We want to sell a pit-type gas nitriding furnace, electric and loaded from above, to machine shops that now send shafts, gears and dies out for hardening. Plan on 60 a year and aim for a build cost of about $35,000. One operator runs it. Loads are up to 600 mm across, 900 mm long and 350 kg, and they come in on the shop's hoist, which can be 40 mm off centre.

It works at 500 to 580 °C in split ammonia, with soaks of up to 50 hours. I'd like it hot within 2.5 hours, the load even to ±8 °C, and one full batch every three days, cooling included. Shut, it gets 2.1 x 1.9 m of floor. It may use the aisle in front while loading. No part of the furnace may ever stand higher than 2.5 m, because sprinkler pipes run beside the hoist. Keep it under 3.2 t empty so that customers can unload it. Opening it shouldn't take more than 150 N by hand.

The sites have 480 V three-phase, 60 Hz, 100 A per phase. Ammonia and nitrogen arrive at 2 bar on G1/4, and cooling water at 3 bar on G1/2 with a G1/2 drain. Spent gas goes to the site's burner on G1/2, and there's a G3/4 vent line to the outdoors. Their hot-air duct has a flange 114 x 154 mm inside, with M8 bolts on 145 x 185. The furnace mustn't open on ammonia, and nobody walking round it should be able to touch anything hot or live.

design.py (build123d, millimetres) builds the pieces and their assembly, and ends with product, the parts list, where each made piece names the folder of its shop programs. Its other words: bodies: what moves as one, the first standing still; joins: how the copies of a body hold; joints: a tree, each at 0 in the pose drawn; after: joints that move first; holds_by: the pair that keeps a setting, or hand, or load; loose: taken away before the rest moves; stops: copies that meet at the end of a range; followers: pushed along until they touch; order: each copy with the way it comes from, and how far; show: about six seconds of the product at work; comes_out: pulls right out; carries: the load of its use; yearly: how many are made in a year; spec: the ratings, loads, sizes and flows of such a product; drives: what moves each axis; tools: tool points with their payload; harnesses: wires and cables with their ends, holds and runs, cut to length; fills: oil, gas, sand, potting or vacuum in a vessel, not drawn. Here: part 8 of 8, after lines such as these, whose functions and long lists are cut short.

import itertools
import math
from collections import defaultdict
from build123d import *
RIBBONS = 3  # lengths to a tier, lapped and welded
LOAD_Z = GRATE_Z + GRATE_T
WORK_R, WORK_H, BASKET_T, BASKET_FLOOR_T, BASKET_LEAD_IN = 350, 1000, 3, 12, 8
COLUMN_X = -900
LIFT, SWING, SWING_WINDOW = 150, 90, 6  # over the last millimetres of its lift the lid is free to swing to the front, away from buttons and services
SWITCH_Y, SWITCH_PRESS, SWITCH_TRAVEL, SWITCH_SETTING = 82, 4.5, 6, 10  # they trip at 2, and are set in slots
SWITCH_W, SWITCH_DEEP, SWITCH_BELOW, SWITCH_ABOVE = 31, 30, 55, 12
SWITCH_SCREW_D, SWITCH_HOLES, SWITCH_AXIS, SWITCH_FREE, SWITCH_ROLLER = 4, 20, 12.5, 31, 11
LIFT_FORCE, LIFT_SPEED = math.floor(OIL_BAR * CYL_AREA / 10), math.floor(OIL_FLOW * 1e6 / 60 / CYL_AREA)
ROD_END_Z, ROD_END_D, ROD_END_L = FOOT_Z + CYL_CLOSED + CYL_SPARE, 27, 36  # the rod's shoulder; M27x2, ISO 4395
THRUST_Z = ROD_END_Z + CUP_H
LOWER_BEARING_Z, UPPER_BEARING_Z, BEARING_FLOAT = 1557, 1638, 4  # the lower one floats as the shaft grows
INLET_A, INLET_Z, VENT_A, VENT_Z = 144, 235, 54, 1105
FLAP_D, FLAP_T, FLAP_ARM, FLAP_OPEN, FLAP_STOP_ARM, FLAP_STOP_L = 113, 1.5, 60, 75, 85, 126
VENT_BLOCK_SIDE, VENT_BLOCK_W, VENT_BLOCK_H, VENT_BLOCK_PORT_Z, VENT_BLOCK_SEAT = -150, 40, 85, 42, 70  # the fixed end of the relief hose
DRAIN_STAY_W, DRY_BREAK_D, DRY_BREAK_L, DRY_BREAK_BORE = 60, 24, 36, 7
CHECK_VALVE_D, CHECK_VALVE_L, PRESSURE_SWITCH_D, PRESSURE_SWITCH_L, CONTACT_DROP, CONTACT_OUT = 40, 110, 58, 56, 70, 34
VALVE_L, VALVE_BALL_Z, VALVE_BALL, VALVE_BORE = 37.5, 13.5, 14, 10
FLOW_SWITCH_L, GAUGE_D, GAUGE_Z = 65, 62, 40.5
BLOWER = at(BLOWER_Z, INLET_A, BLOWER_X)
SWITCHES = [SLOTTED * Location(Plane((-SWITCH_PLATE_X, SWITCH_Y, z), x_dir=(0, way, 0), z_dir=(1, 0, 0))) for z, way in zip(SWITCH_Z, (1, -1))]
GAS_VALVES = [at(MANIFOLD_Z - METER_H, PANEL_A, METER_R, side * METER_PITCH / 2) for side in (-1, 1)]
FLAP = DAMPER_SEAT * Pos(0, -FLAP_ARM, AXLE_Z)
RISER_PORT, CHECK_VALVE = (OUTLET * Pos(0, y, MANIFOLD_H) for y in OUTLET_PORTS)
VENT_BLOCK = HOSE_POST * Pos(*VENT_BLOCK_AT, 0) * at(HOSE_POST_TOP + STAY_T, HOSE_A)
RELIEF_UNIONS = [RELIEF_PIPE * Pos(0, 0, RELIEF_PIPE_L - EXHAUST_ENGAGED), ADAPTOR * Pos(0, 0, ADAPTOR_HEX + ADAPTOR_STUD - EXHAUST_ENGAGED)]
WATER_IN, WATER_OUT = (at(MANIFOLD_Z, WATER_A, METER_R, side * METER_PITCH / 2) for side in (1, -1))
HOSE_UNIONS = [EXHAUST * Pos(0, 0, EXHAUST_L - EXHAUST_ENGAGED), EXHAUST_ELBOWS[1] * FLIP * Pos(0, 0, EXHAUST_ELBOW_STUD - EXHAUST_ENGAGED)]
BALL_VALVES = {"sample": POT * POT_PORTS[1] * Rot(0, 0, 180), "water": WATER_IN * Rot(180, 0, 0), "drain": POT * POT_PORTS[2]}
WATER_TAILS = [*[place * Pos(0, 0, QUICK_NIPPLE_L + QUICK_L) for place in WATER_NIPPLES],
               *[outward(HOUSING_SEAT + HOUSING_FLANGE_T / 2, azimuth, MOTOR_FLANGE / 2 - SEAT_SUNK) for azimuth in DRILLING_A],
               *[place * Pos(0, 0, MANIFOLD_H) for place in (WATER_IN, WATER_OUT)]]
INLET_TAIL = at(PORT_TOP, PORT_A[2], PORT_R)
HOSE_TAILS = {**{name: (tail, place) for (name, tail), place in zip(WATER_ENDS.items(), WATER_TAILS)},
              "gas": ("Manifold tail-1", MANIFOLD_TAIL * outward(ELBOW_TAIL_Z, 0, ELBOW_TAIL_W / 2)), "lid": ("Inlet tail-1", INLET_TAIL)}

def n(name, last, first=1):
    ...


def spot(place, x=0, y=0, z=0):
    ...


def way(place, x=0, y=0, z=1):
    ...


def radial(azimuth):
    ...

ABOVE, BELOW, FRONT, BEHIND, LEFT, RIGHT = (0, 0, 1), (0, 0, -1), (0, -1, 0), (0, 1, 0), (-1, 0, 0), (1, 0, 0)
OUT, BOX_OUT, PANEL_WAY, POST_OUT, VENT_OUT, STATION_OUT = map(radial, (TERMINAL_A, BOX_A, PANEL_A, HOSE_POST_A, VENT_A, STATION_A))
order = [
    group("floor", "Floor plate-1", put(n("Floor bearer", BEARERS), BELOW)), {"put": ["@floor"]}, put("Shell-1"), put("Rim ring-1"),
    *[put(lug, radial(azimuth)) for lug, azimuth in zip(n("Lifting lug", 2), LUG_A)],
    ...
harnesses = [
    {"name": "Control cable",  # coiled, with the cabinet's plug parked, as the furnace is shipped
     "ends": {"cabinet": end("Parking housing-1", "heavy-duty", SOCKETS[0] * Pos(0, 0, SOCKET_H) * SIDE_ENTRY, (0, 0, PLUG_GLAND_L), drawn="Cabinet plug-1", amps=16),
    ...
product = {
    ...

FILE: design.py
    "joints": [
        {"name": "lift", "type": "slide", "on": "frame", "moves": "ram", "at": [COLUMN_X, 0, ROD_END_Z], "axis": ABOVE, "range": [0, LIFT]},
        {"name": "swing", "type": "hinge", "on": "ram", "moves": "lid", "at": [COLUMN_X, 0, THRUST_Z], "axis": BELOW, "range": [0, SWING], "after": {"lift": LIFT}, "holds_by": "hand"},
        {"name": "fan", "type": "hinge", "on": "lid", "moves": "fan", "at": [0, 0, UPPER_BEARING_Z], "axis": BELOW},
        {"name": "blower", "type": "hinge", "on": "frame", "moves": "blower wheel", "at": spot(BLOWER), "axis": radial(INLET_A + 90)},
        {"name": "hoist", "type": "slide", "on": "frame", "moves": "basket", "at": [0, 0, LOAD_Z], "axis": ABOVE, "range": [0, 1100],
         "after": {"lift": LIFT, "swing": SWING}, "comes_out": True, "loose": True},  # the basket stands free on the grate, and leaves on the shop's hoist only when the lid is swung
        {"name": "vent flap", "type": "hinge", "on": "frame", "moves": "flap", "at": spot(FLAP), "axis": VENT_OUT, "range": [0, FLAP_OPEN], "holds_by": "load"},
        *[{"name": f"{name} valve", "type": "hinge", "on": "frame", "moves": f"{name} handle", "at": spot(BALL_VALVES[name], z=VALVE_BALL_Z), "axis": way(BALL_VALVES[name], -1, 0, 0),
           "range": [0, 90], "holds_by": [f"Ball valve body-{k}", f"Ball valve handle-{k}"]} for k, name in enumerate(BALL_VALVES, 1)],
        {"name": "shut switch", "type": "slide", "on": "frame", "moves": "shut plunger", "at": spot(SWITCHES[0], 0, SWITCH_ABOVE, SWITCH_AXIS), "axis": BELOW,
         "range": [-SWITCH_PRESS, SWITCH_TRAVEL - SWITCH_PRESS]},
        {"name": "raised switch", "type": "slide", "on": "frame", "moves": "raised plunger", "at": spot(SWITCHES[1], 0, SWITCH_ABOVE, SWITCH_AXIS), "axis": ABOVE, "range": [0, SWITCH_TRAVEL]},
    ],
    "followers": [{"joint": "shut switch", "between": ["Limit switch plunger-1", "Guide pin-1"], "toward": -1},
                  {"joint": "raised switch", "between": ["Limit switch plunger-2", "Guide pin-1"], "toward": -1}],
    "stops": [{"joint": "lift", "at": 0, "between": ["Lid flange-1", "Retort flange-1"]},
              {"joint": "lift", "at": LIFT, "between": ["Guide pin-1", "Column sleeve-1"]},
              {"joint": "swing", "at": 0, "between": ["Lid flange-1", "Swing buffer-1"]},
              {"joint": "swing", "at": SWING, "between": ["Guide pin-1", "Swing buffer-2"]},
              {"joint": "hoist", "at": 0, "between": ["Basket floor-1", "Grate-1"]},
              {"joint": "vent flap", "at": 0, "between": ["Vent flap-1", "Damper seat-1"]},
              {"joint": "vent flap", "at": FLAP_OPEN, "between": ["Vent flap-1", "Flap stop-1"]}],
    "drives": [{"joint": "lift", "by": ["Lift cylinder barrel-1", "Lift cylinder rod-1"], "rated": LIFT_FORCE, "peak": LIFT_FORCE, "speed": LIFT_SPEED, "brake": True},  # no brake but the counterbalance and burst valves hold it
               {"joint": "fan", "by": ["Fan motor housing-1", "Fan motor shaft-1"], "rated": 12.2, "peak": 28, "speed": 10320, "brake": False},
               {"joint": "blower", "by": ["Blower motor-1", "Blower wheel-1"], "rated": 1.0, "peak": 2.3, "speed": 20400, "brake": False}],
    "tools": [{"on": "Basket floor-1", "at": [0, 0, LOAD_Z + BASKET_FLOOR_T], "payload_kg": 400}],
    "carries": [{"on": ["Basket floor-1"], "newtons": 3924}],
    "fills": [{"in": "Power pack tank-1", "of": "mineral oil", "litres": 2}],
    "order": order,
    "harnesses": harnesses,
    "show": [{"move": {"fan": 720, "blower": 720, "vent flap": FLAP_OPEN, "sample valve": 90}, "seconds": 1, "steady": True}, {"move": {"vent flap": 0, "sample valve": 0}, "seconds": 0.4},
             {"move": {"lift": LIFT}, "seconds": 0.8}, {"move": {"swing": SWING}, "seconds": 1.2}, {"move": {"hoist": 900}, "seconds": 1}, {"move": {"hoist": 0}, "seconds": 1},
             {"move": {"swing": 0}, "seconds": 1.2}, {"move": {"lift": 0}, "seconds": 0.8}],
    "spec": {
        "size": [1800, 1600, 2100],
        "grams": 2800000,
        "volts": 480, "watts": 65000,
        "hot": {**dict.fromkeys(n("Heating ribbon", 6 * RIBBONS), 900), **dict.fromkeys(["Long jumper-1", "Lower jumper-1", "Upper jumper-1", *n("Terminal rod", 6), *n("Rod stop", 6)], 750)},  # the rods are so hot at their inner ends only
        "flows": [*[{"of": "water", "bar": 3, "bore": 6, "in": spot(WATER_TAILS[start], z=25), "out": spot(WATER_TAILS[stop], z=25)} for start, stop in ((2, 3), (1, 0))],
                  {"of": "water", "bar": 3, "bore": 6, "in": spot(BALL_VALVES["water"], z=VALVE_L - 5), "out": spot(WATER_TAILS[4], z=25),
                   "open": {"water valve": 0}, "shut": {"water valve": 90}},
                  {"of": "water", "bar": 3, "bore": 6, "in": spot(WATER_TAILS[5], z=25), "out": spot(WATER_OUT, z=5 - FLOW_SWITCH_L)},
                  *[{"of": gas, "bar": 2, "bore": 5, "in": spot(valve, z=-50), "out": spot(HOSE_TAILS["gas"][1], z=25)} for gas, valve in zip(("ammonia", "nitrogen"), GAS_VALVES)],
                  {"of": "ammonia", "bar": 0.02, "bore": 6, "in": spot(INLET_TAIL, z=25), "out": spot(HOSE_UNIONS[0], z=25)},
                  {"of": "ammonia", "bar": 0.02, "bore": 6, "in": spot(HOSE_UNIONS[1], z=25), "out": spot(CHECK_VALVE, z=CHECK_VALVE_L - 5)},
                  *[{"of": "ammonia", "bar": 0.02, "bore": 6, "in": spot(HOSE_UNIONS[1], z=25), "out": spot(BALL_VALVES[name], z=VALVE_L + DRY_BREAK_L - 5),
                     "open": {f"{name} valve": 90}, "shut": {f"{name} valve": 0}} for name in ("sample", "drain")],
                  {"of": "ammonia", "bar": 0.02, "bore": 15, "in": spot(RELIEF_UNIONS[1], z=25), "out": spot(VENT_BLOCK, z=VENT_BLOCK_H - 5)}],
        "mates": [["Motor stool-1", "IEC 100 B5 bell"], ["Lid port-1", "G1/2 port"], ["Probe boss-1", "G1/2 port"], ["Gas valve-1", "G1/4 port"], ["Flow switch-1", "G1/2 port"],
                  ["Purge valve-1", "G1/4 port"], ["Vent block-1", "G3/4 port", spot(VENT_BLOCK, z=VENT_BLOCK_H), ABOVE], ["Back-pressure valve-1", "G1/2 port"]],
        "work": [{"drive": "lift", "by": "fluid", "out": "lift", "travel": LIFT, "newtons": 4400, "rated": LIFT_FORCE}],  # on top of the lid's weight: dry bushes, a seal that sticks, suction in a cooling retort
        "loads": [{"on": "Basket floor-1", "newtons": 3924, "way": BELOW}, {"joint": "swing", "newtons": 200}, {"in": "Retort wall-1", "bar": 0.042}],  # with the exhaust blocked and the whole purge in the relief line
    },
}
